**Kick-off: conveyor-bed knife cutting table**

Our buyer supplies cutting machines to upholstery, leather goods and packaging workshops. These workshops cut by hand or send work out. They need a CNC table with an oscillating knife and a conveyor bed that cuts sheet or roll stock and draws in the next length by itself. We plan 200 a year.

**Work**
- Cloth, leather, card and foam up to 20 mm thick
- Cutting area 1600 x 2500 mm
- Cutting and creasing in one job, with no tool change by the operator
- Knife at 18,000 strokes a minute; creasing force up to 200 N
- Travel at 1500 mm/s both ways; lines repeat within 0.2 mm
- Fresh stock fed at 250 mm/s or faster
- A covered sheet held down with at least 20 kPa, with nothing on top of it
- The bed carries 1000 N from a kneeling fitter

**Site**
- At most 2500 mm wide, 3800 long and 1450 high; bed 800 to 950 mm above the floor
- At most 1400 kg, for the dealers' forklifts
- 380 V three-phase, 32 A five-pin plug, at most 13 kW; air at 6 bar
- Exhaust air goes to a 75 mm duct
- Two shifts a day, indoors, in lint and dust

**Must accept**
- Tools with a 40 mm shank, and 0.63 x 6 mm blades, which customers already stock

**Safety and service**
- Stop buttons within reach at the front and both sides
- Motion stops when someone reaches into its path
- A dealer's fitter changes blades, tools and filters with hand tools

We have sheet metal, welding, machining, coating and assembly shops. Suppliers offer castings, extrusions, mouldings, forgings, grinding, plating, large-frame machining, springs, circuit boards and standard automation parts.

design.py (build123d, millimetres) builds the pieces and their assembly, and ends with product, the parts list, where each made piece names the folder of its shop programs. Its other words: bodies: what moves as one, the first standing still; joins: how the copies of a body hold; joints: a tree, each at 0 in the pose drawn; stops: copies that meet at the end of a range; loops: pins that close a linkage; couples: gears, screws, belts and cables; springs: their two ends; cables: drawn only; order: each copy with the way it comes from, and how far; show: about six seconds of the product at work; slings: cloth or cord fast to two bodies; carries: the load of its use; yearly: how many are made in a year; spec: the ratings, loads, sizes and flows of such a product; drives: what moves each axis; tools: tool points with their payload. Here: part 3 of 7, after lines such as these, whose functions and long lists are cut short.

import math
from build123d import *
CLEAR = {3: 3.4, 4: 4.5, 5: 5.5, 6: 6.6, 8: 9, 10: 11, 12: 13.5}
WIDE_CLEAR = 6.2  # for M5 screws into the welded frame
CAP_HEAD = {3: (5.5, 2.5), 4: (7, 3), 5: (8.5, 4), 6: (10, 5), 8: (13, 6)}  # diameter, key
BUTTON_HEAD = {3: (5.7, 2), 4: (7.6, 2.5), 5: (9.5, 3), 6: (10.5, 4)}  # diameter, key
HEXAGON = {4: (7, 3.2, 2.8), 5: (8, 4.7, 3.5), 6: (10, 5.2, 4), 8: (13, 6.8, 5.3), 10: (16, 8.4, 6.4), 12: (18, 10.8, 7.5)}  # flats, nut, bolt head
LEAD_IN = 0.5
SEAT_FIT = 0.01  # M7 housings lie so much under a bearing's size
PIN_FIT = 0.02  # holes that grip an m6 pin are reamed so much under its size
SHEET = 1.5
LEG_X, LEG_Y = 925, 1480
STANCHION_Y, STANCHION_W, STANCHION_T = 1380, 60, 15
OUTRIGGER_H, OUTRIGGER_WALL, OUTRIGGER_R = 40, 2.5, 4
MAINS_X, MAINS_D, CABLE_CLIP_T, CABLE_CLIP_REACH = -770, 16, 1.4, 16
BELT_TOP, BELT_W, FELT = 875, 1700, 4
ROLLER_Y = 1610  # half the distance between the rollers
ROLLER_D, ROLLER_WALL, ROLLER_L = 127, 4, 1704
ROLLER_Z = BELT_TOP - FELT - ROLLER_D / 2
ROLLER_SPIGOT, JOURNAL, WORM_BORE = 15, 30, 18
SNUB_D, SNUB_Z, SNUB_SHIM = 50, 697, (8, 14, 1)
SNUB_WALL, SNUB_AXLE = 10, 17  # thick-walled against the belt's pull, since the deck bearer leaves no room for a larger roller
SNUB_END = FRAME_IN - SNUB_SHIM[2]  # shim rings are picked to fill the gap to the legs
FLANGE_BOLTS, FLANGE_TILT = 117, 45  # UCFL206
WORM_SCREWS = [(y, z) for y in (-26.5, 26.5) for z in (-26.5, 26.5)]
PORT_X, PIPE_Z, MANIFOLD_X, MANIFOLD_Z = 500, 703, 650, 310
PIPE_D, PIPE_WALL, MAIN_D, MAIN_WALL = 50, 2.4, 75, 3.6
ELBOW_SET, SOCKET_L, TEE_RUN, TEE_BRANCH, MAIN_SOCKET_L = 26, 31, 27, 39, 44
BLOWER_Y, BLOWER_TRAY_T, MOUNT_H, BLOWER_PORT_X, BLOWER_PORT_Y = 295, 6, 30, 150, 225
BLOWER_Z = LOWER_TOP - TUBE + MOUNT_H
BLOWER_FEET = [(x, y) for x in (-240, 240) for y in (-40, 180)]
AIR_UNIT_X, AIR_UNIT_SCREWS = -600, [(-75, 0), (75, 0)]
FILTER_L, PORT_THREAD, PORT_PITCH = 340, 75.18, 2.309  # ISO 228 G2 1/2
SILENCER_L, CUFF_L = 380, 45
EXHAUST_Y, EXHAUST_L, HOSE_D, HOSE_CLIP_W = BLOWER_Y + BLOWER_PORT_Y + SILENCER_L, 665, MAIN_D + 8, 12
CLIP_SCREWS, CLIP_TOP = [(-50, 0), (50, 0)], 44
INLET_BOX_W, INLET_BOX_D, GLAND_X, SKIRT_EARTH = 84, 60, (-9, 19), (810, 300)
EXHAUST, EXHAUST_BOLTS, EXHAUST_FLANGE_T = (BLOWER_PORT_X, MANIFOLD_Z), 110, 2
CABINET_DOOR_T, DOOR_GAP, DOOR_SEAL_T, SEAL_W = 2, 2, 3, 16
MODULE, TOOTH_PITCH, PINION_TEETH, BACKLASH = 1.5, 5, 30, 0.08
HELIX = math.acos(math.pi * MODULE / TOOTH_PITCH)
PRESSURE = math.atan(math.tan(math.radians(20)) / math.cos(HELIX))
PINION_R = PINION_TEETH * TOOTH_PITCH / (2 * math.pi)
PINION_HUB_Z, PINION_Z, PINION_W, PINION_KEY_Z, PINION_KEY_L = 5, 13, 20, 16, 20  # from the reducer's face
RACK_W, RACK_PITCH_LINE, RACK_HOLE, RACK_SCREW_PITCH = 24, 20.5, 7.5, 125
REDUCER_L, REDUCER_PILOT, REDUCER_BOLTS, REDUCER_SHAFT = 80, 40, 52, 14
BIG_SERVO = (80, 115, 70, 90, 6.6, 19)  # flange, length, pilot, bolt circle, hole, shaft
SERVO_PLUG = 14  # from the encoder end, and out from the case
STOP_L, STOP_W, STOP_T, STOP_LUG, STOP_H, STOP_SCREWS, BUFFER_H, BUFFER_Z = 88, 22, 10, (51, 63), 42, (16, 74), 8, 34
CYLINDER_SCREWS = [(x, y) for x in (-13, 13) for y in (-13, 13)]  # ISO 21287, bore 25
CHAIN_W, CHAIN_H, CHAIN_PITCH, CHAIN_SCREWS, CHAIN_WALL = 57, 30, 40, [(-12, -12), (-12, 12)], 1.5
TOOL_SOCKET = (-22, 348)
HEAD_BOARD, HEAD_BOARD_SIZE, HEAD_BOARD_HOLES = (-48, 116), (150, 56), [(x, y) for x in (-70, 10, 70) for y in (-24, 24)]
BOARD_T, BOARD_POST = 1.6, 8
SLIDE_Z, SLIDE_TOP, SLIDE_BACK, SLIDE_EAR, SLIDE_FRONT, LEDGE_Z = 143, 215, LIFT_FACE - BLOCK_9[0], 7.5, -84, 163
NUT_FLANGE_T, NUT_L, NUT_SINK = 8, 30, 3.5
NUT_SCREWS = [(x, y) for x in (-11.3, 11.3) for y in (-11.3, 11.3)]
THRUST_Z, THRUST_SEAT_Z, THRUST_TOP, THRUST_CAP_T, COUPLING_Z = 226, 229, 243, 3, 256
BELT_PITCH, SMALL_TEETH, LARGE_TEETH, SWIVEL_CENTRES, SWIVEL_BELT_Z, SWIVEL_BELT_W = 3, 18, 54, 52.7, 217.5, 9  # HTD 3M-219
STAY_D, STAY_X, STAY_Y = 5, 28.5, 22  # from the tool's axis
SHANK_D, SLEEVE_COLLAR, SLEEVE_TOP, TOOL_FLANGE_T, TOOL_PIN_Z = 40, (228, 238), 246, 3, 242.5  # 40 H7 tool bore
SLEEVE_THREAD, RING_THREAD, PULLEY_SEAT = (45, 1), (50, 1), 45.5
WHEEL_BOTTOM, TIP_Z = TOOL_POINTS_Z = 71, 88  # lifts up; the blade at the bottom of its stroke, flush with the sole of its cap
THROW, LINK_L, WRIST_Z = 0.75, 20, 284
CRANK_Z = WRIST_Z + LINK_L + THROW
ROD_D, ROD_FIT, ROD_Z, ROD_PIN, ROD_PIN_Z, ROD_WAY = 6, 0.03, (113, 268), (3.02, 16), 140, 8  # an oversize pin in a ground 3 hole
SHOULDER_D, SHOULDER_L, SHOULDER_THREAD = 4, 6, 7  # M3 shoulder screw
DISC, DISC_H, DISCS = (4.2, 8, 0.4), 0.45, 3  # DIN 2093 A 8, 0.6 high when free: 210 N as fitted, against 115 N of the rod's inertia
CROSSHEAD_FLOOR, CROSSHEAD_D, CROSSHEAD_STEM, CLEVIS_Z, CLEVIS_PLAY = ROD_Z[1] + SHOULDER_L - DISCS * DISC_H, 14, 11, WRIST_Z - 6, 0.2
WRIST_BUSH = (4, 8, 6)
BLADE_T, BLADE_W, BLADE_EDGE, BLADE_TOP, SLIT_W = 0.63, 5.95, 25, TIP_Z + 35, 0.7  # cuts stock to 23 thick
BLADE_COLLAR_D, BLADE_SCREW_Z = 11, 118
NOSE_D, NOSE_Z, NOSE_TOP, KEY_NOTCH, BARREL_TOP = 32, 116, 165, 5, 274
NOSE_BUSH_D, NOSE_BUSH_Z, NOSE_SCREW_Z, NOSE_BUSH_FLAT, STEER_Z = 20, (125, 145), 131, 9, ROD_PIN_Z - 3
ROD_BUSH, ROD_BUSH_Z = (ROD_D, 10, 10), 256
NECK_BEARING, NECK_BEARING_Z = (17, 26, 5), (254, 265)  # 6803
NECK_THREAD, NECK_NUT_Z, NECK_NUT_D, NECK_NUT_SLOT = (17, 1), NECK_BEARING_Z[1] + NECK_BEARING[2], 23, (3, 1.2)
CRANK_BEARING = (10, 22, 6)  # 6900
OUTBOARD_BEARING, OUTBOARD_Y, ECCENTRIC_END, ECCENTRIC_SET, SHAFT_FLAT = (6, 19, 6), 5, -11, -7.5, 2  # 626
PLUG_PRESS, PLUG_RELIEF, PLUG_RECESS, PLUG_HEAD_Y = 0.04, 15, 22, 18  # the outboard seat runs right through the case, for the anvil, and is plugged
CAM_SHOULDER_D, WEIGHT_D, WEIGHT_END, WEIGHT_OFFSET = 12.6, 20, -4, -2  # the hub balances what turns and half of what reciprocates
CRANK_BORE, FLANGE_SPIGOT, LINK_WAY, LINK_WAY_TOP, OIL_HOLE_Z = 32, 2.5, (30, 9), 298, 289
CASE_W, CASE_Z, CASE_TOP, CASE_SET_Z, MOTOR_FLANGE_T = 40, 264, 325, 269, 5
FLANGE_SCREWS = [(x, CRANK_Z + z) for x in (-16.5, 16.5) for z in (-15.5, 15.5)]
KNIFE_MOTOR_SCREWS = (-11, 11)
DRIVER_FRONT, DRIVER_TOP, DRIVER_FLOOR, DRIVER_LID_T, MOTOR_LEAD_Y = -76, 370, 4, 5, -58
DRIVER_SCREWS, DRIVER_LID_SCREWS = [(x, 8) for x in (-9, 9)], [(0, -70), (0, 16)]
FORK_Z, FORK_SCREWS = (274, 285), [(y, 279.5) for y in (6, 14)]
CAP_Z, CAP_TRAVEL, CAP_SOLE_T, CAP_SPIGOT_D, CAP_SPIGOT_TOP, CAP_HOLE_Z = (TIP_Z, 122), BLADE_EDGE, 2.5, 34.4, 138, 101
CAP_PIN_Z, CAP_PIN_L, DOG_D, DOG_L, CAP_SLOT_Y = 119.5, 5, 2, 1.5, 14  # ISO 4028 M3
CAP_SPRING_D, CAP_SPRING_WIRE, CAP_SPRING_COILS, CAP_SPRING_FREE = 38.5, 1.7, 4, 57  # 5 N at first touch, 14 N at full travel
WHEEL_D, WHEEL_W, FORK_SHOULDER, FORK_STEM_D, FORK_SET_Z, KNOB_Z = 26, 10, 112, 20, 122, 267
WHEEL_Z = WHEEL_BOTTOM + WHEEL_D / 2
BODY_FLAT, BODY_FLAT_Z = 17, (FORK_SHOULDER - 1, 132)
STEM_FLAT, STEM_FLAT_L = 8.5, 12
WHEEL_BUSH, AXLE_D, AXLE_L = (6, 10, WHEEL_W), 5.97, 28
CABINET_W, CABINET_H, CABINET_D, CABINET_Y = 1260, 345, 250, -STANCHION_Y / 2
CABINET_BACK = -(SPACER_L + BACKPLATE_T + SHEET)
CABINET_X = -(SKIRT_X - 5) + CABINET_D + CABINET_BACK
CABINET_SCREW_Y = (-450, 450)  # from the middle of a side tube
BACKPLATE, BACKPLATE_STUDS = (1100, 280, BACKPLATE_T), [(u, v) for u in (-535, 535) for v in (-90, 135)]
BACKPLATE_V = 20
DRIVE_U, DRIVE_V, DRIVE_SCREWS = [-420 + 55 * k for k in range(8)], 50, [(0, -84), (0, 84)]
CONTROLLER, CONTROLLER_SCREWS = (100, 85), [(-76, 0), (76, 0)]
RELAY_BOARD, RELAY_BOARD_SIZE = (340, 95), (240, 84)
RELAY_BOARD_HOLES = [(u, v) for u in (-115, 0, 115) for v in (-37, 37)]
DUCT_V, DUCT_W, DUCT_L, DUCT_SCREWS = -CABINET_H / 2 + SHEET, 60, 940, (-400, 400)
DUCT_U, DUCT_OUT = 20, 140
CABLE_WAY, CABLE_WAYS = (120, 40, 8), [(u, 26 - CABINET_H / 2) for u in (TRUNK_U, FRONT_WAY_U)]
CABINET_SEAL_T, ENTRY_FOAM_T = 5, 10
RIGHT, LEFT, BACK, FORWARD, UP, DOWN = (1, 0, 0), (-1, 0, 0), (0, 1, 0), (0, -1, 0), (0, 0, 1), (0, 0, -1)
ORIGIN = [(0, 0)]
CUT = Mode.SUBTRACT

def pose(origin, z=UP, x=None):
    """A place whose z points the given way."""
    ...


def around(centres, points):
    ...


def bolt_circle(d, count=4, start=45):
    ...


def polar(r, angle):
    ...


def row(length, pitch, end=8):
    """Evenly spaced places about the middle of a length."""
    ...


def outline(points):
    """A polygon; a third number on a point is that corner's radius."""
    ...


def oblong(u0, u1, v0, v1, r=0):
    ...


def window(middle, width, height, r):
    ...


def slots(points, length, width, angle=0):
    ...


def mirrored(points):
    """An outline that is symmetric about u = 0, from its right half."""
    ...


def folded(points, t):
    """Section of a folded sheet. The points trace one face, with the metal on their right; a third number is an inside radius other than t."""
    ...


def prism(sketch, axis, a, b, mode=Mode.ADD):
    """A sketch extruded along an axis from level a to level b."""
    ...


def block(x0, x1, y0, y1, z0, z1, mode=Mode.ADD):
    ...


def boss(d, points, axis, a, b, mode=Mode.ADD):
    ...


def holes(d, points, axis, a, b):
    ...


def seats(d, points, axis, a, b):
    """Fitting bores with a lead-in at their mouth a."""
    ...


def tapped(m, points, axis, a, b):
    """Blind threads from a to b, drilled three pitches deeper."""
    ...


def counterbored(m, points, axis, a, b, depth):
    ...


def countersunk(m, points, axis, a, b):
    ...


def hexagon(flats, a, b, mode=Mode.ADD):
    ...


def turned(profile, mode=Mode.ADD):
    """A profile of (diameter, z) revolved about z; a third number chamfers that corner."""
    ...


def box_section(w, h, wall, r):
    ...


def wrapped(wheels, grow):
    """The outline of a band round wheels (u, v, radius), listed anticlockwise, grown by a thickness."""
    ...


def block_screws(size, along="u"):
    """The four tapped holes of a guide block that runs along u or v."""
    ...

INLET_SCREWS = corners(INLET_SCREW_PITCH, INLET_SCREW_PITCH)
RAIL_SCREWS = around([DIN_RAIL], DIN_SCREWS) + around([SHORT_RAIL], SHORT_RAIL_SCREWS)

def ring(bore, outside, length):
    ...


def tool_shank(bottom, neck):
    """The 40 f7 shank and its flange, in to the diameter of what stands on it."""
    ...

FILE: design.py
def make_knife_barrel():  # its nose runs up into the sleeve, which houses the spring and the raised cap
    neck, (_, seat, bush_l), well = NECK_BEARING[0], ROD_BUSH, CROSSHEAD_STEM + 1
    with BuildPart() as barrel:
        turned([(NOSE_BUSH_D, NOSE_Z, LEAD_IN), (NOSE_D - 0.1, NOSE_Z, LEAD_IN), (NOSE_D - 0.1, NOSE_TOP), *tool_shank(NOSE_TOP, 19.5), (19.5, NECK_BEARING_Z[0]), (neck, NECK_BEARING_Z[0]),
                (neck, BARREL_TOP, 0.7), (well, BARREL_TOP, 0.3), (well, ROD_BUSH_Z + bush_l + 1), (seat, ROD_BUSH_Z + bush_l), (seat, ROD_BUSH_Z),
                (ROD_WAY, ROD_BUSH_Z), (ROD_WAY, NOSE_BUSH_Z[1]), (NOSE_BUSH_D, NOSE_BUSH_Z[1])])
        block(-20, 20, -KEY_NOTCH / 2, KEY_NOTCH / 2, NOSE_Z, NOSE_Z + KEY_NOTCH, CUT)  # lets the key reach the blade's screw
        prism(slots([(0, CAP_PIN_Z + CAP_TRAVEL / 2)], CAP_TRAVEL + DOG_D, DOG_D + 0.2, 90), "y", 20, CAP_SLOT_Y, CUT)  # limits the cap's travel
        holes(4, [(0, NOSE_SCREW_Z)], "y", -20, 0)
        holes(3, [(0, TOOL_PIN_Z)], "y", 20, 13)
    return barrel.part


def make_nose_bush():  # guides the rod and steers it by its cross pin; a flat clocks it, and the slot is packed with grease
    (bottom, top), half = NOSE_BUSH_Z, (ROD_PIN[0] + ROD_FIT) / 2
    with BuildPart() as bush:
        turned([(ROD_D, bottom, 0.3), (NOSE_BUSH_D - 0.02, bottom, LEAD_IN), (NOSE_BUSH_D - 0.02, top, LEAD_IN), (ROD_D, top, 0.3)])
        block(-NOSE_BUSH_D, NOSE_BUSH_D, -half, half, STEER_Z, top, CUT)
        block(-10, 10, -NOSE_BUSH_FLAT, -NOSE_BUSH_D, NOSE_SCREW_Z - 3, NOSE_SCREW_Z + 3, CUT)
    return bush.part


def make_blade_rod():  # the slit takes a 0.63 blade; the collar's screw passes through one prong and presses the blade on the other
    bottom, top = ROD_Z
    with BuildPart() as rod:
        turned([(0, bottom), (ROD_D - ROD_FIT, bottom, 0.3), (ROD_D - ROD_FIT, top, 0.3), (0, top)])
        block(-BLADE_T / 2, SLIT_W - BLADE_T / 2, -ROD_D, ROD_D, bottom, BLADE_TOP, CUT)
        holes(3.2, [(0, BLADE_SCREW_Z)], "x", ROD_D, 0)
        holes(ROD_PIN[0] - PIN_FIT, [(0, ROD_PIN_Z)], "x", ROD_D, -ROD_D)
        tapped(3, ORIGIN, "z", top, top - SHOULDER_THREAD - 2)
    return rod.part


def make_blade_collar():  # shuts both edges of the slit, so that the blade sits in a 6 H7 pocket
    with BuildPart() as collar:
        turned([(ROD_D, ROD_Z[0], 0.3), (BLADE_COLLAR_D, ROD_Z[0], LEAD_IN), (BLADE_COLLAR_D, BLADE_TOP, LEAD_IN), (ROD_D, BLADE_TOP, 0.3)])
        holes(3, [(0, BLADE_SCREW_Z)], "x", BLADE_COLLAR_D, 0)
    return collar.part


def make_crosshead():  # rides on the rod, clear of the barrel; disc springs hold it on the rod's end without play and let the rod swivel
    bottom, top, well, half = ROD_Z[1], WRIST_Z + 5, DISC[1] + 0.2, (CRANK_BEARING[2] + CLEVIS_PLAY) / 2
    with BuildPart() as head:
        turned([(SHOULDER_D, bottom), (CROSSHEAD_STEM, bottom, LEAD_IN), (CROSSHEAD_STEM, CLEVIS_Z - 2), (CROSSHEAD_D, CLEVIS_Z - 2, LEAD_IN), (CROSSHEAD_D, top, LEAD_IN),
                (well, top, 0.3), (well, CROSSHEAD_FLOOR), (SHOULDER_D, CROSSHEAD_FLOOR)])
        block(-CROSSHEAD_D, CROSSHEAD_D, -half, half, CLEVIS_Z, top, CUT)
        holes(WRIST_BUSH[0] - PIN_FIT, [(0, WRIST_Z)], "y", -CROSSHEAD_D, CROSSHEAD_D)
    return head.part


def make_link():  # the small end is at the origin
    _, big, wide = CRANK_BEARING
    with BuildPart() as link:
        prism(wrapped([(0, 0, WRIST_BUSH[1] / 2 + 1.5), (0, LINK_L, big / 2 + 2.5)], 0), "z", -wide / 2, wide / 2)
        seats(big - SEAT_FIT, [(0, LINK_L)], "z", wide / 2, -wide / 2)
        holes(WRIST_BUSH[1], ORIGIN, "z", wide / 2, -wide / 2)
    return link.part


def make_eccentric():  # its cam is off centre by half the stroke, and its hub the other way as a counterweight
    (journal, _, width), half = OUTBOARD_BEARING, CRANK_BEARING[2] / 2
    with BuildPart() as eccentric:
        boss(CRANK_BEARING[0], [(0, THROW)], "z", -half, half)
        chamfer(eccentric.edges().sort_by(Axis.Z)[-1], 0.2)
        turned([(0, WEIGHT_END), (CAM_SHOULDER_D, WEIGHT_END), (CAM_SHOULDER_D, -half), (8, -half), (8, OUTBOARD_Y), (journal, OUTBOARD_Y), (journal, OUTBOARD_Y + width, LEAD_IN), (0, OUTBOARD_Y + width)])
        boss(WEIGHT_D, [(0, WEIGHT_OFFSET)], "z", ECCENTRIC_END, WEIGHT_END)
        seats(5, ORIGIN, "z", ECCENTRIC_END, -1)
        holes(3, [(0, ECCENTRIC_SET)], "y", WEIGHT_OFFSET - WEIGHT_D / 2, 0)
    return eccentric.part


def make_neck_nut():  # preloads the neck bearings; a ring key takes its slot
    wide, deep = NECK_NUT_SLOT
    with BuildPart() as nut:
        turned([(NECK_THREAD[0], NECK_NUT_Z, 0.3), (19.5, NECK_NUT_Z), (19.5, NECK_NUT_Z + 0.5), (NECK_NUT_D, NECK_NUT_Z + 0.5, 0.3), (NECK_NUT_D, BARREL_TOP, 0.3), (NECK_THREAD[0], BARREL_TOP, 0.3)])
        block(-NECK_NUT_D, NECK_NUT_D, -wide / 2, wide / 2, BARREL_TOP - deep, BARREL_TOP, CUT)
    return nut.part

def make_neck_collar():  # holds the two bearings on which the crank case rides
    seat, (low, high) = NECK_BEARING[1] - SEAT_FIT, NECK_BEARING_Z
    with BuildPart() as collar:
        turned([(seat, low - 1, LEAD_IN), (CASE_W, low - 1, 1), (CASE_W, CASE_Z, LEAD_IN), (31.96, CASE_Z), (31.96, CASE_Z + 9, LEAD_IN), (seat, CASE_Z + 9, LEAD_IN),
                (seat, high), (23.5, high), (23.5, low + NECK_BEARING[2]), (seat, low + NECK_BEARING[2])])
    return collar.part


def make_crank_case():
    half = CASE_W / 2
    with BuildPart() as case:
        block(-half, half, -half, half, CASE_Z, CASE_TOP)
        seats(CRANK_BORE, [(0, CRANK_Z)], "y", -half, OUTBOARD_Y)  # bored in line with the bearing's seat; it centres the motor flange
        seats(OUTBOARD_BEARING[1] - SEAT_FIT, [(0, CRANK_Z)], "y", OUTBOARD_Y, PLUG_HEAD_Y)
        seats(OUTBOARD_BEARING[1] - SEAT_FIT, [(0, CRANK_Z)], "y", PLUG_HEAD_Y, OUTBOARD_Y)
        holes(PLUG_RECESS, [(0, CRANK_Z)], "y", half, PLUG_HEAD_Y)
        holes(8, [(0, ECCENTRIC_SET)], "z", CASE_TOP, CRANK_Z)  # lets the key down to the eccentric's screw; the driver box covers it
        seats(32, ORIGIN, "z", CASE_Z, BARREL_TOP + 1)
        holes(CROSSHEAD_D + 2, ORIGIN, "z", CASE_Z, WRIST_Z + 8)
        prism(slots(ORIGIN, *LINK_WAY), "z", CASE_Z, LINK_WAY_TOP, CUT)  # lets the link's big end up into the bore
        tapped(3, FLANGE_SCREWS, "y", -half, 8 - half)
        tapped(4, DRIVER_SCREWS, "z", CASE_TOP, CASE_TOP - 10)
        for s in (-1, 1):
            tapped(3, FORK_SCREWS, "x", s * half, s * (half - 5))  # the fork goes on the right for the left station
        holes(4, [(0, CASE_SET_Z), (0, OIL_HOLE_Z)], "y", half, 0)
        holes(4, [(0, CASE_SET_Z)], "x", half, 0)
    return case.part


def make_bearing_plug():  # shuts the back of the crank case, flush; its rim backs the outboard bearing's outer ring
    d, head, rim, back = OUTBOARD_BEARING[1] - SEAT_FIT + PLUG_PRESS, PLUG_RECESS - 0.3, OUTBOARD_Y + OUTBOARD_BEARING[2], CASE_W / 2
    with BuildPart() as plug:
        turned([(0, rim + 1), (PLUG_RELIEF, rim + 1), (PLUG_RELIEF, rim), (d, rim, LEAD_IN), (d, PLUG_HEAD_Y), (head, PLUG_HEAD_Y, 0.3), (head, back, 0.3), (0, back)])
    return plug.part


def make_motor_flange():
    half, front = CASE_W / 2, -CASE_W / 2 - MOTOR_FLANGE_T
    with BuildPart() as flange:
        prism(oblong(-half, half, CRANK_Z - half, CRANK_Z + half, 1.5), "y", front, -half)
        boss(CRANK_BORE - 0.02, [(0, CRANK_Z)], "y", -half, FLANGE_SPIGOT - half)
        seats(14, [(0, CRANK_Z)], "y", front, FLANGE_SPIGOT - half)
        seats(14, [(0, CRANK_Z)], "y", FLANGE_SPIGOT - half, front)
        holes(CLEAR[3], FLANGE_SCREWS, "y", front, -half)
        countersunk(3, [(x, CRANK_Z) for x in KNIFE_MOTOR_SCREWS], "y", FLANGE_SPIGOT - half, front)
    return flange.part


def make_driver_box():
    half = CASE_W / 2
    with BuildPart() as box:
        prism(oblong(-half, half, DRIVER_FRONT, half, 2), "z", CASE_TOP, DRIVER_TOP)
        prism(oblong(-16, 16, DRIVER_FRONT + 10, 12.5, 6.5), "z", CASE_TOP + DRIVER_FLOOR, DRIVER_TOP, CUT)
        holes(CLEAR[4], DRIVER_SCREWS, "z", CASE_TOP, CASE_TOP + DRIVER_FLOOR)
        holes(7, [(0, MOTOR_LEAD_Y)], "z", CASE_TOP, CASE_TOP + DRIVER_FLOOR)  # motor leads
        tapped(3, DRIVER_LID_SCREWS, "z", DRIVER_TOP, DRIVER_TOP - 7)
        holes(12, [(0, TOOL_SOCKET[1])], "y", DRIVER_FRONT, DRIVER_FRONT + 12)  # M12 x 1.5 gland
    return box.part


def make_driver_lid():
    with BuildPart() as lid:
        prism(oblong(-CASE_W / 2, CASE_W / 2, DRIVER_FRONT, CASE_W / 2, 2), "z", DRIVER_TOP, DRIVER_TOP + DRIVER_LID_T)
        countersunk(3, DRIVER_LID_SCREWS, "z", DRIVER_TOP + DRIVER_LID_T, DRIVER_TOP)
    return lid.part


def make_stay_fork():  # slips over the stay rod and keeps the crank case from turning
    side = -CASE_W / 2
    with BuildPart() as fork:
        prism(outline([(side, -2), (side, STAY_Y + 5, 2), (-STAY_X - 5, STAY_Y + 5, 4), (-STAY_X - 5, -2, 2)]), "z", *FORK_Z)
        seats(STAY_D + 0.2, [(-STAY_X, STAY_Y)], "z", *FORK_Z)
        counterbored(3, FORK_SCREWS, "x", -STAY_X - 5, side, 5.5)
    return fork.part


def make_presser_cap():  # sheathes the blade, and rides on the stock from its first touch to the blade's full depth
    bottom, top = CAP_Z
    mouth, floor = BLADE_COLLAR_D + 1, bottom + CAP_SOLE_T
    with BuildPart() as cap:
        turned([(mouth, bottom, LEAD_IN), (39.5, bottom, 3), (39.5, top, 0.3), (CAP_SPIGOT_D, top), (CAP_SPIGOT_D, CAP_SPIGOT_TOP, 0.3), (NOSE_D, CAP_SPIGOT_TOP, 0.3), (NOSE_D, floor), (mouth, floor)])
        holes(3, [(0, CAP_PIN_Z)], "y", 20, 0)
        holes(6.5, [(0, CAP_HOLE_Z)], "x", 20, -20)  # lets lint out, and the key to the blade's screw when the cap is pushed up
    return cap.part


def make_presser_spring():
    return ring(CAP_SPRING_D - 2 * CAP_SPRING_WIRE, CAP_SPRING_D, NOSE_TOP - CAP_Z[1])


def make_creaser_body():
    with BuildPart() as body:
        turned([(FORK_STEM_D, FORK_SHOULDER, LEAD_IN), (37, FORK_SHOULDER, 1), (37, SLIDE_Z), *tool_shank(SLIDE_Z, 34), (34, KNOB_Z, 1.5), (9, KNOB_Z, LEAD_IN), (9, 237.5), (14, 236),
                (14, FORK_SHOULDER + 25), (FORK_STEM_D, FORK_SHOULDER + 25)])
        block(-10, 10, -BODY_FLAT, -20, *BODY_FLAT_Z, CUT)
        holes(8, [(0, FORK_SET_Z)], "y", -20, 0)
        holes(3, [(0, TOOL_PIN_Z)], "y", 20, 13)
    return body.part


def make_creaser_fork():
    top = FORK_SHOULDER + 24
    with BuildPart() as fork:
        turned([(0, WHEEL_Z - 7), (30, WHEEL_Z - 7, 2), (30, FORK_SHOULDER, LEAD_IN), (FORK_STEM_D - 0.04, FORK_SHOULDER), (FORK_STEM_D - 0.04, top, 1), (0, top)])
        block(-WHEEL_W / 2 - 0.2, WHEEL_W / 2 + 0.2, -16, 16, WHEEL_Z - 7, WHEEL_Z + WHEEL_D / 2 + 2, CUT)
        holes(AXLE_D - 0.03, [(0, WHEEL_Z)], "x", -16, 16)
        block(-10, 10, -STEM_FLAT, -FORK_STEM_D, FORK_SET_Z - STEM_FLAT_L / 2, FORK_SET_Z + STEM_FLAT_L / 2, CUT)  # the set screw keys the wheel's heading on it
        tapped(8, ORIGIN, "z", top, top - 16)
    return fork.part


def make_wheel_axle():  # hardened and ground
    with BuildPart() as axle:
        turned([(0, 0), (AXLE_D, 0, LEAD_IN), (AXLE_D, AXLE_L, LEAD_IN), (0, AXLE_L)])
    return axle.part


def make_creasing_wheel():  # narrower than its bush, whose ends take the side load
    half, bore = WHEEL_W / 2 - 0.25, WHEEL_BUSH[1]
    with BuildPart() as wheel:
        turned([(bore, -half, 0.3), (WHEEL_D - 5, -half, LEAD_IN), (WHEEL_D - 5, -2), (WHEEL_D, -0.5), (WHEEL_D, 0.5), (WHEEL_D - 5, 2), (WHEEL_D - 5, half, LEAD_IN), (bore, half, 0.3)])
    return wheel.part


def make_creaser_knob():  # draws the fork into the body
    with BuildPart() as knob:
        turned([(0, 0), (16, 0, LEAD_IN), (16, 14), (22, 14, 1), (22, 24, 1.5), (0, 24)])
        tapped(8, ORIGIN, "z", 0, 15)
    return knob.part


# ---------------------------------------------------------------- Cabinet


def make_cabinet():  # floor, back and roof; z runs out of the backplate
    half, front = CABINET_H / 2, CABINET_BACK + CABINET_D
    with BuildPart() as cabinet:
        prism(folded([(half, front), (half, CABINET_BACK), (-half, CABINET_BACK), (-half, front)], SHEET), "x", SHEET - CABINET_W / 2, CABINET_W / 2 - SHEET)
        with BuildSketch(Plane.XY.offset(CABINET_BACK)):
            with Locations(*CABLE_WAYS):
                RectangleRounded(*CABLE_WAY)
        extrude(amount=SHEET, mode=CUT)
        holes(WIDE_CLEAR, [(CABINET_Y + LEG_Y / 2 - y, LEG_X + CABINET_X) for y in CABINET_SCREW_Y], "y", -half, SHEET - half)
        holes(CLEAR[4], [(DUCT_U + u, DUCT_OUT) for u in DUCT_SCREWS], "y", -half, SHEET - half)
    return cabinet.part


def make_cabinet_end():
    with BuildPart() as end:
        prism(oblong(-CABINET_H / 2, CABINET_H / 2, CABINET_BACK, CABINET_BACK + CABINET_D, 2 * SHEET), "x", 0, SHEET)
    return end.part


def make_cabinet_seal():  # a strip on the skirt, which the cabinet's rim squeezes by a third
    with BuildPart() as seal:
        prism(box_section(CABINET_W - SHEET + SEAL_W, CABINET_H - SHEET + SEAL_W, SEAL_W, SEAL_W + 1), "z", -CABINET_SEAL_T, 0)
    return seal.part


def make_backplate():
    w, h, t = BACKPLATE
    with BuildPart() as plate:
        prism(oblong(-w / 2, w / 2, BACKPLATE_V - h / 2, BACKPLATE_V + h / 2, 5), "z", -t, 0)
        holes(CLEAR[6], BACKPLATE_STUDS, "z", 0, -t)
        holes(4, around([(u, DRIVE_V) for u in DRIVE_U], DRIVE_SCREWS) + around([CONTROLLER], CONTROLLER_SCREWS) + RAIL_SCREWS, "z", 0, -t)
        holes(3, around([RELAY_BOARD], RELAY_BOARD_HOLES), "z", 0, -t)
    return plate.part


def board(size, fixings):
    with BuildPart() as pcb:
        prism(oblong(-size[0] / 2, size[0] / 2, -size[1] / 2, size[1] / 2), "z", 0, BOARD_T)
        holes(3.2, fixings, "z", 0, BOARD_T)
    return pcb.part


def make_relay_board():
    return board(RELAY_BOARD_SIZE, RELAY_BOARD_HOLES)


def make_head_board():
    return board(HEAD_BOARD_SIZE, HEAD_BOARD_HOLES)


# ---------------------------------------------------------------- Standard parts


def shank(m, length):
    return [(0, -length), (m, -length, min(0.12 * m, 0.6))]


def make_cap_screw(m, length):
    head, key = CAP_HEAD[m]
    with BuildPart() as screw:
        turned([*shank(m, length), (m, 0), (head, 0), (head, m, m / 10), (0, m)])
        hexagon(key, 0.45 * m, m, CUT)
    return screw.part


def make_button_screw(m, length):
    (head, key), high = BUTTON_HEAD[m], 0.55 * m
    with BuildPart() as screw:
        turned([*shank(m, length), (m, 0), (head, 0), (head, 0.15 * high), (0.9 * head, 0.4 * high), (0.5 * head, high), (0, high)])
        hexagon(key, 0.3 * high, high, CUT)
    return screw.part


def make_sunk_screw(m, length):
    with BuildPart() as screw:
        turned([*shank(m, length), (m, -0.62 * m), (2.24 * m, 0), (0, 0)])
        hexagon(BUTTON_HEAD[m][1], -0.44 * m, 0, CUT)
    return screw.part


def make_set_screw(m, length):
    with BuildPart() as screw:
        turned([*shank(m, length), (m, 0), (0, 0)])
        hexagon(m / 2, -0.4 * m, 0, CUT)
    return screw.part


def make_hex_bolt(m, length):
    with BuildPart() as bolt:
        turned([*shank(m, length), (m, 0), (0, 0)])
        hexagon(HEXAGON[m][0], 0, HEXAGON[m][2])
    return bolt.part


def make_nut(m, flats=None, height=None):
    with BuildPart() as nut:
        hexagon(flats or HEXAGON[m][0], 0, height or HEXAGON[m][1])
        Hole(m / 2)
    return nut.part


def make_threaded_rod(m, length):
    with BuildPart() as rod:
        turned([*shank(m, length), (m, 0), (0, 0)])
    return rod.part


def make_dowel(d, length):
    with BuildPart() as pin:
        turned([(0, 0), (d, 0, d / 10), (d, length, d / 10), (0, length)])
    return pin.part


def make_weld_stud():
    with BuildPart() as stud:
        turned([(0, 0), (6.5, 0), (6.5, 0.8), (5, 0.8), (5, 20, 0.5), (0, 20)])
    return stud.part


def make_clinch_nut():
    with BuildPart() as nut:
        turned([(5, -0.9), (6.4, -0.9), (6.4, 0), (8.7, 0), (8.7, 2), (5, 2)])
    return nut.part


def make_standoff(m, flats, length):  # male below, female above
    with BuildPart() as post:
        hexagon(flats, 0, length)
        boss(m, ORIGIN, "z", 0, -6)
        holes(m, ORIGIN, "z", length, length - 2 * m)
    return post.part


def make_key(width, length):  # DIN 6885 A, lying along z with its underside at x = 0
    with BuildPart() as key:
        prism(slots(ORIGIN, length, width, 90), "x", 0, width)
    return key.part


def make_thumb_screw():
    with BuildPart() as screw:
        turned([*shank(5, 10), (5, 0), (17, 0, LEAD_IN), (17, 5, LEAD_IN), (0, 5)])
    return screw.part


def make_spring_anchor():
    with BuildPart() as post:
        turned([*shank(4, 8), (4, 0), (6, 0), (6, 1.5), (4, 1.5), (4, 11.5), (5.5, 11.5), (5.5, 13, 0.3), (0, 13)])
    return post.part


def make_dog_screw():  # ISO 4028
    with BuildPart() as screw:
        turned([(0, -CAP_PIN_L), (DOG_D, -CAP_PIN_L), (DOG_D, DOG_L - CAP_PIN_L), (3, DOG_L - CAP_PIN_L, 0.3), (3, 0), (0, 0)])
        hexagon(1.5, -1.2, 0, CUT)
    return screw.part


def make_shoulder_screw():  # its shoulder seats on z = 0
    with BuildPart() as screw:
        turned([*shank(3, SHOULDER_THREAD), (3, 0), (SHOULDER_D - ROD_FIT, 0), (SHOULDER_D - ROD_FIT, SHOULDER_L), (7, SHOULDER_L), (7, SHOULDER_L + 3, 0.3), (0, SHOULDER_L + 3)])
        hexagon(2, SHOULDER_L + 1.5, SHOULDER_L + 3, CUT)
    return screw.part


def make_disc_spring():  # pressed to its fitted height, about z = 0
    (bore, outside, t), half = DISC, DISC_H / 2
    with BuildPart() as disc:
        turned([(outside, -half), (outside, t - half), (bore, half), (bore, half - t)])
    return disc.part


def make_buffer():  # rubber, bonded to a plate with an M4 stud
    with BuildPart() as buffer:
        turned([*shank(4, 10), (4, 0), (15, 0), (15, BUFFER_H, 1), (0, BUFFER_H)])
    return buffer.part


def make_tube_plug():  # ribbed
    section = lambda inset: oblong(inset - STANCHION_W / 2, STANCHION_W / 2 - inset, inset - OUTRIGGER_H / 2, OUTRIGGER_H / 2 - inset, max(OUTRIGGER_R - inset, 0.5))
    with BuildPart() as plug:
        prism(section(0), "z", 0, 5)
        prism(section(OUTRIGGER_WALL + 1.2), "z", -17, 0)
        for z in (-4, -8, -12, -16):
            prism(section(OUTRIGGER_WALL), "z", z, z + 0.9)
        prism(section(OUTRIGGER_WALL + 2.8), "z", -17, 0, CUT)
    return plug.part


def make_inner_ring(bore, outside, width):
    return ring(bore, bore + 0.32 * (outside - bore), width)


def make_outer_ring(bore, outside, width):  # with its balls and seals
    lip, rim = bore + 0.32 * (outside - bore) + 0.4, outside - 0.25 * (outside - bore)
    with BuildPart() as outer:
        turned([(lip, 0.3), (rim, 0.3), (rim, 0), (outside, 0, 0.3), (outside, width, 0.3), (rim, width), (rim, width - 0.3), (lip, width - 0.3)])
    return outer.part


# ---------------------------------------------------------------- Bought guides and drives


def rail_section(size, play=0):
    w, h = size[0] / 2 + play, size[1]
    waist = w - 0.11 * size[0]
    return outline(mirrored([(w, -play), (w, 0.45 * h), (waist, 0.58 * h), (waist, 0.68 * h), (w, 0.8 * h), (w, h + play)]))


def make_rail(size, length):
    _, high, pitch, hole, head, sink = size
    fixings = [(x, 0) for x in row(length, pitch)]
    with BuildPart() as rail:
        prism(rail_section(size), "x", -length / 2, length / 2)
        holes(hole, fixings, "z", high, 0)
        holes(head, fixings, "z", high, high - sink)
    return rail.part


def make_guide_block(size, rail):
    high, gap, wide, length, steel, _, _, thread, deep = size
    with BuildPart() as guide:
        block(-steel / 2, steel / 2, -wide / 2, wide / 2, gap, high)
        block(-length / 2, length / 2, 0.5 - wide / 2, wide / 2 - 0.5, gap, high - 0.5)  # end caps with wipers
        prism(rail_section(rail, 0.1), "x", -length, length, CUT)
        holes(thread, block_screws(size), "z", high, high - deep)
    return guide.part


def make_rack(length):  # teeth toward -y, with a gap at the middle
    lean, root, tip = RACK_W * math.tan(HELIX), 1.25 * MODULE, MODULE
    wide, narrow = TOOTH_PITCH / 4 + tip * math.tan(PRESSURE), TOOTH_PITCH / 4 - root * math.tan(PRESSURE)
    count = int(length / 2 / TOOTH_PITCH) + 2
    teeth = [(k * TOOTH_PITCH + x - lean / 2, y - RACK_PITCH_LINE) for k in range(-count, count + 1) for x, y in ((-wide, -tip), (-narrow, root), (narrow, root), (wide, -tip))]
    with BuildPart() as rack:
        extrude(outline(teeth + [(teeth[-1][0], 0), (teeth[0][0], 0)]), amount=math.hypot(lean, RACK_W), dir=Vector(lean, 0, RACK_W).normalized())
        block(-length / 2, length / 2, -30, 1, -1, RACK_W + 1, Mode.INTERSECT)
        counterbored(5, [(x, -RACK_HOLE) for x in row(length, RACK_SCREW_PITCH)], "z", RACK_W, 0, 8)
    return rack.part


def make_pinion():  # left hand; at mid-width a tooth points along x
    twist, base = PINION_W * math.tan(HELIX) / PINION_R, PINION_R * math.cos(PRESSURE)
    involute = lambda angle: math.tan(angle) - angle
    half = lambda r: (TOOTH_PITCH / 2 - BACKLASH) / (2 * PINION_R) + involute(PRESSURE) - involute(math.acos(min(base / r, 1)))
    radii = (PINION_R - 1.25 * MODULE, PINION_R, PINION_R + MODULE)
    flank = lambda k, side: [polar(r, k * math.tau / PINION_TEETH + twist / 2 + side * half(r)) for r in radii]
    with BuildSketch(Plane.XY.offset(PINION_Z)) as face:
        with BuildLine():
            for k in range(PINION_TEETH):
                ThreePointArc(*flank(k, -1))
                Line(flank(k, -1)[2], flank(k, 1)[2])
                ThreePointArc(*flank(k, 1)[::-1])
                Line(flank(k, 1)[0], flank(k + 1, -1)[0])
        make_face()
    top = PINION_Z + PINION_W
    with BuildPart() as pinion:
        add(Solid.extrude_linear_with_rotation(face.sketch.face(), (0, 0, PINION_Z), (0, 0, PINION_W), -math.degrees(twist)))
        boss(30, ORIGIN, "z", PINION_HUB_Z, PINION_Z)
        holes(REDUCER_SHAFT, ORIGIN, "z", PINION_HUB_Z, top)
        holes(22, ORIGIN, "z", top, top - 5)
        block(0, REDUCER_SHAFT / 2 + 2.3, -2.5, 2.5, PINION_HUB_Z, top, CUT)
    return pinion.part


def make_reducer_case():
    half = BIG_SERVO[0] / 2
    with BuildPart() as case:
        turned([(0, 3), (REDUCER_PILOT - 0.04, 3, LEAD_IN), (REDUCER_PILOT - 0.04, 0), (60, 0, LEAD_IN), (60, -50), (0, -50)])
        prism(oblong(-half, half, -half, half, 9), "z", -REDUCER_L, -50)
        turned([(0, 3), (17.1, 3), (17.1, -14), (44, -14), (44, -76), (BIG_SERVO[2], -76), (BIG_SERVO[2], -REDUCER_L), (0, -REDUCER_L)], CUT)
        holes(5, bolt_circle(REDUCER_BOLTS), "z", 0, -12)
        holes(6, bolt_circle(BIG_SERVO[3]), "z", -REDUCER_L, 15 - REDUCER_L)
    return case.part


def make_reducer_output():  # planet carrier and keyed shaft
    end = PINION_Z + PINION_W - 5.5
    with BuildPart() as shaft:
        turned([(0, -26), (43.9, -26), (43.9, -14.1), (17, -14.1), (17, PINION_HUB_Z), (REDUCER_SHAFT, PINION_HUB_Z), (REDUCER_SHAFT, end, LEAD_IN), (0, end)])
        prism(slots([(0, PINION_KEY_Z)], PINION_KEY_L, 5, 90), "x", REDUCER_SHAFT / 2 - 3, REDUCER_SHAFT, CUT)
        holes(5, ORIGIN, "z", end, end - 13)
    return shaft.part


def make_reducer_input():  # sun wheel with its clamp hub
    with BuildPart() as sun:
        turned([(0, -26.1), (12, -26.1), (12, -38), (43.9, -38), (43.9, -48), (34, -48), (34, -75), (BIG_SERVO[5], -75, LEAD_IN), (BIG_SERVO[5], -44), (0, -44)])
        block(-0.75, 0.75, 0, 20, -75, -52, CUT)
    return sun.part


def make_servo_case(size, plug="y"):  # flange on z = 0, shaft up, encoder cap and keyed plug at the far end
    flange, length, pilot, bolts, hole, shaft = size
    half, relief, thick = flange / 2, 0.31 * flange, 2 + 0.075 * flange
    with BuildPart() as case:
        prism(oblong(-half, half, -half, half, 0.08 * flange), "z", -thick, 0)
        prism(outline(mirrored([(relief, -half), (relief, -relief), (half, -relief), (half, relief), (relief, relief), (relief, half)])), "z", -length, -thick)
        turned([(0, 0), (pilot - 0.04, 0), (pilot - 0.04, 2.5, LEAD_IN), (0, 2.5)])
        if plug == "y":
            boss(16, [(0, SERVO_PLUG - length)], "y", half, half + SERVO_PLUG)
        else:
            boss(16, ORIGIN, "z", -length, -length - SERVO_PLUG)
        turned([(0, 3), (shaft + 0.1, 3), (shaft + 0.1, -12), (half + 0.4, -12), (half + 0.4, 25 - length), (0, 25 - length)], CUT)
        holes(hole, bolt_circle(bolts), "z", 0, -thick)
    return case.part


def make_servo_rotor(size, reach):
    flange, length, *_, shaft = size
    with BuildPart() as rotor:
        turned([(0, reach), (shaft, reach, LEAD_IN), (shaft, -12.1), (flange / 2, -12.1), (flange / 2, 25.1 - length), (0, 25.1 - length)])
    return rotor.part


def make_ball_screw():
    top = COUPLING_Z - 1
    with BuildPart() as screw:
        turned([(0, 53.5), (6, 53.5, LEAD_IN), (6, 59), (8, 59), (8, 61), (12, 61, LEAD_IN), (12, THRUST_SEAT_Z, LEAD_IN), (8, THRUST_SEAT_Z), (8, top, LEAD_IN), (6, top), (6, top + 12, LEAD_IN), (0, top + 12)])
    return screw.part


def make_ball_nut():  # its flange seats downward on z = 0
    with BuildPart() as nut:
        turned([(12, NUT_FLANGE_T), (40, NUT_FLANGE_T), (40, 0), (23.97, 0), (23.97, -NUT_L, LEAD_IN), (12, -NUT_L)])
        block(-25, 25, -15, 15, -NUT_L, NUT_FLANGE_T, Mode.INTERSECT)
        counterbored(3, NUT_SCREWS, "z", NUT_FLANGE_T, 0, NUT_SINK)
    return nut.part


def make_screw_lock_nut():
    with BuildPart() as nut:
        boss(12, ORIGIN, "z", 0, 1)
        hexagon(14, 1, 6)
        holes(8, ORIGIN, "z", 0, 6)
    return nut.part


def make_coupling():  # a slit clamp hub at each end
    with BuildPart() as coupling:
        turned([(6, 0, 0.3), (19, 0, LEAD_IN), (19, 9), (15, 9), (15, 15), (19, 15), (19, 24, LEAD_IN), (8, 24, 0.3), (8, 12), (6, 12)])
        for z in (0, 16):
            block(-0.5, 0.5, 0, 10, z, z + 8, CUT)
    return coupling.part


def pulley_radius(teeth):
    return teeth * BELT_PITCH / math.tau - 0.38


def make_small_pulley():
    d, top = 2 * pulley_radius(SMALL_TEETH), SWIVEL_BELT_W + 0.5
    with BuildPart() as pulley:
        turned([(8, -1), (d, -1), (d, top), (21, top), (21, top + 1), (16, top + 1), (16, top + 7), (8, top + 7, 0.3)])
        holes(1.8, bolt_circle(d - 0.6, SMALL_TEETH, 0), "z", -1, top)
        holes(3, [(0, top + 4)], "y", -4 + 1, -9)
    return pulley.part


def make_large_pulley():
    d, bore, top = 2 * pulley_radius(LARGE_TEETH), PULLEY_SEAT - 0.04, SLEEVE_COLLAR[0] - SLIDE_TOP
    with BuildPart() as pulley:
        turned([(bore, 0), (49, 0), (49, 1), (54, 1), (54, 2), (d, 2), (d, top), (bore, top, 0.3)])
        holes(1.8, bolt_circle(d - 0.6, LARGE_TEETH, 0), "z", 2, top)
    return pulley.part


def make_swivel_belt():  # its teeth are left out
    wheels = [(0, 0, pulley_radius(LARGE_TEETH)), (0, SWIVEL_CENTRES, pulley_radius(SMALL_TEETH))]
    with BuildPart() as belt:
        prism(wrapped(wheels, 1.2), "z", 0, SWIVEL_BELT_W)
        prism(wrapped(wheels, 0), "z", 0, SWIVEL_BELT_W, CUT)
    return belt.part


def make_knife_motor_case():
    with BuildPart() as case:
        turned([(5.1, 2), (13.99, 2, 0.3), (13.99, 0), (30, 0, LEAD_IN), (30, -60, 1), (5, -60), (5, -59), (0, -59), (0, -52), (14.4, -52), (14.4, -8), (5.1, -8)])
        holes(3, [(x, 0) for x in KNIFE_MOTOR_SCREWS], "z", 0, -6.5)
    return case.part


def make_knife_motor_rotor():
    with BuildPart() as rotor:
        turned([(0, 23.5), (5, 23.5, 0.3), (5, -8.1), (14, -8.1), (14, -51.9), (0, -51.9)])
        block(-3, 3, -SHAFT_FLAT, -3, 15, 23.5, CUT)
    return rotor.part


def make_blade():  # pointed, and ground from both sides
    half = BLADE_W / 2
    edge = Plane((0, half, TIP_Z), x_dir=RIGHT, z_dir=(0, -BLADE_W, BLADE_EDGE))
    with BuildPart() as blade:
        prism(outline([(half, TIP_Z), (half, BLADE_TOP), (-half, BLADE_TOP), (-half, TIP_Z + BLADE_EDGE)]), "x", -BLADE_T / 2, BLADE_T / 2)
        for s in (-1, 1):
            extrude(edge * outline([(s * 0.01, -0.02), (s * 0.5, 2), (s * 0.5, -0.02)]), amount=2 * BLADE_EDGE, both=True, mode=CUT)
    return blade.part


def make_energy_chain(radius, loop, end, plate_outside):
    """Fixed end at the origin; the loop lies toward -x, and the upper run comes back to x = end."""
    mid, half = radius + CHAIN_H / 2, CHAIN_W / 2
    turn, upper = math.pi * radius, loop + end

    def link(s):
        if s < loop:
            return Pos(-s, CHAIN_H / 2)
        if s < loop + turn:
            return Pos(-loop, mid) * Rot(0, 0, -math.degrees((s - loop) / radius)) * Pos(0, -radius)
        return Pos(s - 2 * loop - turn, mid + radius) * Rot(0, 0, 180)

    length = loop + turn + upper
    pivots = [length / 2 + s for s in row(length, CHAIN_PITCH, 25)]
    with BuildSketch() as band:
        with Locations((-loop, mid)):
            Circle(mid)
            Circle(mid - CHAIN_H, mode=CUT)
        add(oblong(-loop, 0, 0, 2 * mid), mode=CUT)
        add([oblong(-loop, 0, 0, CHAIN_H), oblong(-loop, end, 2 * radius, 2 * mid)])
        with Locations(*map(link, pivots)):
            Circle(4, mode=CUT)
            with Locations((0, CHAIN_H / 2), (0, -CHAIN_H / 2)):
                Rectangle(2, 14, mode=CUT)
    with BuildSketch() as bars:
        with Locations(*[link(s + CHAIN_PITCH / 2) for s in pivots[:-1]]):
            with Locations((0, CHAIN_H / 2 - 2), (0, 2 - CHAIN_H / 2)):
                Rectangle(24, CHAIN_WALL)
    with BuildPart() as chain:
        for s in (-1, 1):
            prism(band.sketch, "y", s * half, s * (half - CHAIN_WALL))
        prism(bars.sketch, "y", CHAIN_WALL - half, half - CHAIN_WALL)
        for x, z in ((0, 0), (end, 2 * mid - CHAIN_WALL if plate_outside else 2 * radius)):
            block(x - 22, x, -half, half, z, z + CHAIN_WALL)
            holes(CLEAR[4], around([(x, 0)], CHAIN_SCREWS), "z", z, z + CHAIN_WALL)
    return chain.part


# ---------------------------------------------------------------- Bought conveyor and air parts


def make_felt_belt():
    rollers = [(-ROLLER_Y, ROLLER_Z, ROLLER_D / 2), (-LEG_Y, SNUB_Z, SNUB_D / 2), (LEG_Y, SNUB_Z, SNUB_D / 2), (ROLLER_Y, ROLLER_Z, ROLLER_D / 2)]
    with BuildPart() as belt:
        prism(wrapped(rollers, FELT), "x", -BELT_W / 2, BELT_W / 2)
        prism(wrapped(rollers, 0), "x", -BELT_W / 2, BELT_W / 2, CUT)
    return belt.part


def make_snub_shell():
    seat, bore = SNUB_AXLE + 0.1, SNUB_D - 2 * SNUB_WALL
    with BuildPart() as shell:
        turned([(seat, -870), (SNUB_D, -870, 1), (SNUB_D, 870, 1), (seat, 870), (seat, 850), (bore, 850), (bore, -850), (seat, -850)])
    return shell.part


def make_snub_axle():
    with BuildPart() as axle:
        turned([(0, -SNUB_END), (20, -SNUB_END, LEAD_IN), (20, -870.2), (SNUB_AXLE, -870.2), (SNUB_AXLE, 870.2), (20, 870.2), (20, SNUB_END, LEAD_IN), (0, SNUB_END)])
        for s in (-1, 1):
            holes(8, ORIGIN, "z", s * SNUB_END, s * (SNUB_END - 24))
    return axle.part


def make_flange_unit():  # UCFL206 housing with its outer ring
    ears = [(s * FLANGE_BOLTS / 2, 0) for s in (-1, 1)]
    with BuildPart() as housing:
        prism(wrapped([(*ears[0], 15.5), (0, 0, 39.9), (*ears[1], 15.5), (0, 0, 39.9)], 0), "z", 0, 14)
        turned([(0, 0), (80, 0), (80, 31, 3), (62, 31), (62, 28), (0, 28)])
        holes(39.9, ORIGIN, "z", 0, 31)
        holes(16, ears, "z", 0, 14)
    return housing.part


def make_flange_insert():
    with BuildPart() as inner:
        turned([(JOURNAL, 2.1, LEAD_IN), (39.7, 2.1), (39.7, 40.2), (JOURNAL, 40.2, LEAD_IN)])
        holes(6, [(0, 35.2)], "y", 0, 25)
    return inner.part


def make_worm_case():  # size 40 gearbox with its servo
    with BuildPart() as case:
        prism(oblong(-50, 50, -71, 50, 10), "x", 0, 72)
        prism(oblong(6, 66, -70, -10, 5), "y", 50, 200)
        boss(16, [(36, 185)], "z", -70, -70 - SERVO_PLUG)
        holes(30.1, ORIGIN, "x", 0, 72)
        holes(62, ORIGIN, "x", 24, 48)
        holes(6, WORM_SCREWS, "x", 0, 13)
    return case.part


def make_worm_wheel():  # with its hollow, keyed shaft
    with BuildPart() as wheel:
        turned([(WORM_BORE, 0, LEAD_IN), (30, 0), (30, 24.1), (61, 24.1), (61, 47.9), (30, 47.9), (30, 72), (WORM_BORE, 72)])
        block(0, WORM_BORE / 2 + 2.8, -3, 3, 0, 72, CUT)
    return wheel.part


def make_elbow():  # sockets along x and z
    mouth = ELBOW_SET + SOCKET_L
    with BuildPart() as elbow:
        with BuildSketch(Plane.XY.offset(ELBOW_SET)):
            Circle(PIPE_D / 2)
            Circle(PIPE_D / 2 - PIPE_WALL, mode=CUT)
        revolve(axis=Axis((ELBOW_SET, 0, ELBOW_SET), FORWARD), revolution_arc=90)
        for axis in "xz":
            boss(PIPE_D + 8, ORIGIN, axis, ELBOW_SET - 2, mouth)
        for axis in "xz":
            holes(PIPE_D + 0.1, ORIGIN, axis, ELBOW_SET, mouth)
            holes(PIPE_D - 7, ORIGIN, axis, ELBOW_SET - 3, mouth)
    return elbow.part


def make_tee():  # run along y, branch along x
    run, mouth = TEE_RUN + MAIN_SOCKET_L, TEE_BRANCH + SOCKET_L
    with BuildPart() as tee:
        boss(MAIN_D + 11, ORIGIN, "y", -run, run)
        boss(PIPE_D + 8, ORIGIN, "x", 0, mouth)
        holes(MAIN_D - 2 * MAIN_WALL, ORIGIN, "y", -run, run)
        holes(PIPE_D - 2 * PIPE_WALL, ORIGIN, "x", 0, mouth)
        holes(PIPE_D + 0.1, ORIGIN, "x", TEE_BRANCH, mouth)
        for s in (-1, 1):
            holes(MAIN_D + 0.1, ORIGIN, "y", s * TEE_RUN, s * run)
    return tee.part

def make_relief_valve():  # lets cooling air to the blower when all zones are shut or covered
    with BuildPart() as valve:
        turned([(MAIN_D - 8, 0), (MAIN_D, 0, 1), (MAIN_D, MAIN_SOCKET_L), (MAIN_D + 11, MAIN_SOCKET_L), (MAIN_D + 11, 160, 3), (0, 160), (0, 130), (MAIN_D - 8, 130)])
        holes(20, bolt_circle(52, 6), "z", 160, 140)  # inlets, behind which the disc is seated
        hexagon(17, 160, 172)  # setting nut
    return valve.part


def make_zone_valve():  # butterfly valve with its air actuator; the disc turns, and is drawn fast in the open position
    length = LEG_X - ELBOW_SET - MANIFOLD_X - TEE_BRANCH
    with BuildPart() as valve:
        boss(PIPE_D, ORIGIN, "x", -length / 2, length / 2)
        boss(80, ORIGIN, "x", -35, 35)
        for s in (-1, 1):
            boss(72, ORIGIN, "x", s * 40, s * 62)  # union nuts: the valve lifts out between its cemented ends
        boss(30, ORIGIN, "z", 0, 60)
        prism(oblong(-28, 28, -55, 55, 8), "z", 60, 120)
        holes(PIPE_D - 2 * PIPE_WALL, ORIGIN, "x", -length, length)
        boss(42, ORIGIN, "y", -1.5, 1.5)
        boss(6, ORIGIN, "z", -30, 30)
    return valve.part


def make_clamp_half(height):
    with BuildPart() as half:
        block(-62, 62, -20, 20, 0.5, height)
        holes(MAIN_D, ORIGIN, "y", -20, 20)
        holes(CLEAR[5], CLIP_SCREWS, "z", 0, height)
    return half.part


def make_suction_hose():
    r = (MANIFOLD_X - BLOWER_PORT_X) / 2
    with BuildPart() as hose:
        with BuildSketch(Plane.XZ):
            with Locations((r, 0)):
                Circle(MAIN_D / 2 + 4)
                Circle(MAIN_D / 2, mode=CUT)
        revolve(axis=Axis.Z, revolution_arc=180)
        boss(MAIN_D + 12, [(-r, 0), (r, 0)], "y", 0, -CUFF_L)  # cuffs
        holes(MAIN_D, [(-r, 0), (r, 0)], "y", 0, -CUFF_L)
    return hose.part


def make_blower():  # side channel, finned motor and two silenced ports
    axis, ports = [(0, 235)], [(s * BLOWER_PORT_X, MANIFOLD_Z - BLOWER_Z) for s in (-1, 1)]
    with BuildPart() as blower:
        boss(450, axis, "y", -205, -60)
        fillet(blower.edges().filter_by(GeomType.CIRCLE), 40)
        prism(outline(around(axis, [polar(r, math.radians(15 * k + a)) for k in range(24) for r, a in ((98, -2), (115, -1), (115, 1), (98, 2))])), "y", -60, 150)
        boss(236, axis, "y", 150, 220)
        block(-60, 60, 0, 120, 325, 405)  # terminal box
        boss(120, ports, "y", -130, BLOWER_PORT_Y)
        for s in (-1, 1):
            block(s * 135, s * 262, -58, 200, 0, 6)
            block(s * 135, s * 165, -58, 200, 6, 70)
        holes(PORT_THREAD, ports, "y", BLOWER_PORT_Y, -130)
        with Locations(pose((0, -170, axis[0][1]), BACK)):
            add(ring(280, 420, 75), mode=CUT)
        holes(CLEAR[8], BLOWER_FEET, "z", 0, 6)
    return blower.part


def make_blower_mount():
    with BuildPart() as mount:
        boss(40, ORIGIN, "z", 0, MOUNT_H)
        holes(8, ORIGIN, "z", 0, 12)
        holes(8, ORIGIN, "z", MOUNT_H, MOUNT_H - 12)
    return mount.part


def make_filter():
    bore, seat = MAIN_D - 2 * MAIN_WALL, FILTER_L - MAIN_SOCKET_L
    with BuildPart() as canister:
        turned([(bore, -20), (PORT_THREAD, -20, 1), (PORT_THREAD, 0), (90, 0), (90, 40), (132, 40, 6), (132, 280, 6), (88, 280), (88, FILTER_L), (MAIN_D + 0.1, FILTER_L, 1), (MAIN_D + 0.1, seat), (bore, seat),
                (bore, 272), (122, 272), (122, 48), (bore, 48)])
    return canister.part


def make_silencer():
    with BuildPart() as silencer:
        turned([(66, -20), (PORT_THREAD, -20, 1), (PORT_THREAD, 0), (90, 0), (90, 30), (120, 30, 6), (120, SILENCER_L, 6), (MAIN_D, SILENCER_L), (MAIN_D, SILENCER_L + CUFF_L, 1), (66, SILENCER_L + CUFF_L)])
    return silencer.part


def make_exhaust_hose():  # it is stretched over its spigots
    return ring(MAIN_D - 0.6, HOSE_D, EXHAUST_L)


def make_hose_clip():  # drawn tight
    half, r = HOSE_CLIP_W / 2, HOSE_D / 2
    with BuildPart() as clip:
        boss(HOSE_D + 1, ORIGIN, "z", -half, half)
        block(-9, 9, r - 2, r + 10, -half, half)
        boss(7, [(r + 6, 0)], "x", 9, 16)
        holes(HOSE_D - 0.4, ORIGIN, "z", -half, half)
    return clip.part


def make_exhaust_outlet():  # the shop's 75 duct goes on its outer spigot
    t = EXHAUST_FLANGE_T
    with BuildPart() as outlet:
        turned([(MAIN_D - 3, -CUFF_L), (MAIN_D, -CUFF_L, 1), (MAIN_D, 0), (EXHAUST_BOLTS + 20, 0), (EXHAUST_BOLTS + 20, t), (MAIN_D, t), (MAIN_D, t + CUFF_L, 1), (MAIN_D - 3, t + CUFF_L)])
        holes(CLEAR[4], bolt_circle(EXHAUST_BOLTS), "z", 0, t)
    return outlet.part


def make_air_unit():  # filter regulator, dump valve and five solenoid valves on one base
    with BuildPart() as unit:
        block(-85, 85, -35, 35, 0, 5)
        block(-62, 62, -35, 35, 5, 35)
        for x in row(80, 16):
            block(x + 13, x + 27, -33, 33, 35, 65)
        boss(36, [(-42, 0)], "z", 35, 125)
        block(-57, -27, -48, -10, 45, 80)
        holes(CLEAR[5], AIR_UNIT_SCREWS, "z", 0, 5)
    return unit.part


def make_cylinder_body():  # ISO 21287, 25 x 40, rod down
    with BuildPart() as body:
        prism(oblong(-20, 20, -20, 20, 4), "z", 0, 79)
        boss(10, [(0, 9), (0, 70)], "x", 20, 32)  # push-in ports
        holes(10.1, ORIGIN, "z", 0, 15)
        holes(25, ORIGIN, "z", 15, 67)
        holes(5, CYLINDER_SCREWS, "z", 0, 11)
    return body.part


def make_cylinder_rod():
    with BuildPart() as rod:
        turned([(0, -10), (10, -10, LEAD_IN), (10, 55), (24.9, 55), (24.9, 67), (0, 67)])
        holes(6, ORIGIN, "z", -10, 2)
    return rod.part


# ---------------------------------------------------------------- Bought electrics


def make_panel_device(thread, deep, collar, high):  # a threaded barrel behind the panel, a collar in front
    with BuildPart() as device:
        turned([(0, -deep), (thread, -deep, LEAD_IN), (thread, 0), (collar, 0), (collar, high, min(1, high / 3)), (0, high)])
    return device.part


def make_stop_head():  # low mushroom
    with BuildPart() as head:
        turned([(0, 3), (26, 3), (26, 9), (40, 12), (40, 17, 1.5), (0, 17)])
    return head.part


def make_gland(thread, flats, high, cable):
    with BuildPart() as gland:
        turned([(0, -10), (thread, -10, LEAD_IN), (thread, 5), (flats - 1, 5), (flats - 1, high, 2), (0, high)])
        hexagon(flats, 0, 3.5)
        holes(cable, ORIGIN, "z", -10, high)
    return gland.part


def make_grommet():  # lines a cable way of the cabinet
    wide, high, r = CABLE_WAY
    with BuildPart() as grommet:
        prism(box_section(wide, high, 1.5, r), "z", -5, 0)
        prism(box_section(wide + 5, high + 5, 4, r + 2.5), "z", 0, 2)
    return grommet.part


def make_entry_foam():  # fills a grommet, and is slit for the cables; the slits are left out
    wide, high, r = CABLE_WAY
    with BuildPart() as foam:
        prism(window((0, 0), wide - 3, high - 3, r - 1.5), "z", -5, ENTRY_FOAM_T - 5)
    return foam.part


def make_cable_clip():  # its tab lies on z = 0
    axis = [(0, MAINS_D / 2 + CABLE_CLIP_T)]
    with BuildPart() as clip:
        boss(MAINS_D + 2 * CABLE_CLIP_T, axis, "y", -6, 6)
        block(0, CABLE_CLIP_REACH + 6, -6, 6, 0, 2 * CABLE_CLIP_T)
        holes(MAINS_D, axis, "y", -6, 6)
        holes(CLEAR[5], [(CABLE_CLIP_REACH, 0)], "z", 0, 2 * CABLE_CLIP_T)
    return clip.part


def make_lead_bush():
    with BuildPart() as bush:
        turned([(3.2, -DRIVER_FLOOR), (7, -DRIVER_FLOOR, LEAD_IN), (7, 0), (9.5, 0), (9.5, 1), (3.2, 1)])
    return bush.part


def make_tool_socket():  # GX16, four pins
    with BuildPart() as socket:
        turned([(0, -9), (16, -9, LEAD_IN), (16, 0), (19, 0), (19, 1.5), (16, 1.5), (16, 8, LEAD_IN), (0, 8)])
    return socket.part


def make_socket_cap():
    with BuildPart() as cap:
        turned([(0, 8), (16, 8), (16, 2), (18.5, 2), (18.5, 9.5, LEAD_IN), (0, 9.5)])
    return cap.part


def make_mains_inlet():  # IEC 60309, 32 A, five pins
    with BuildPart() as inlet:
        prism(oblong(-37.5, 37.5, -37.5, 37.5, 6), "z", 0, 6)
        turned([(0, -28), (48, -28, 1), (48, 0), (63.4, 0), (63.4, 52, 1), (57, 52), (57, 8), (0, 8)])
        boss(6, bolt_circle(30.3, 5, -90), "z", 8, 50)
        holes(CLEAR[4], INLET_SCREWS, "z", 0, 6)
    return inlet.part


def make_inlet_box():  # shuts the inlet's terminals in; its mouth is on z = 0
    with BuildPart() as box:
        prism(window((0, 0), INLET_BOX_W, INLET_BOX_W, 8), "z", -INLET_BOX_D, 0)
        prism(window((0, 0), INLET_BOX_W - 6, INLET_BOX_W - 6, 28), "z", 6 - INLET_BOX_D, 0, CUT)
        boss(10, INLET_SCREWS, "z", -INLET_BOX_D, 0)
        holes(4, INLET_SCREWS, "z", 0, -12)
        for thread, x in zip((25, 12), GLAND_X):
            holes(thread, [(x, 0)], "z", -INLET_BOX_D, 0)
    return box.part
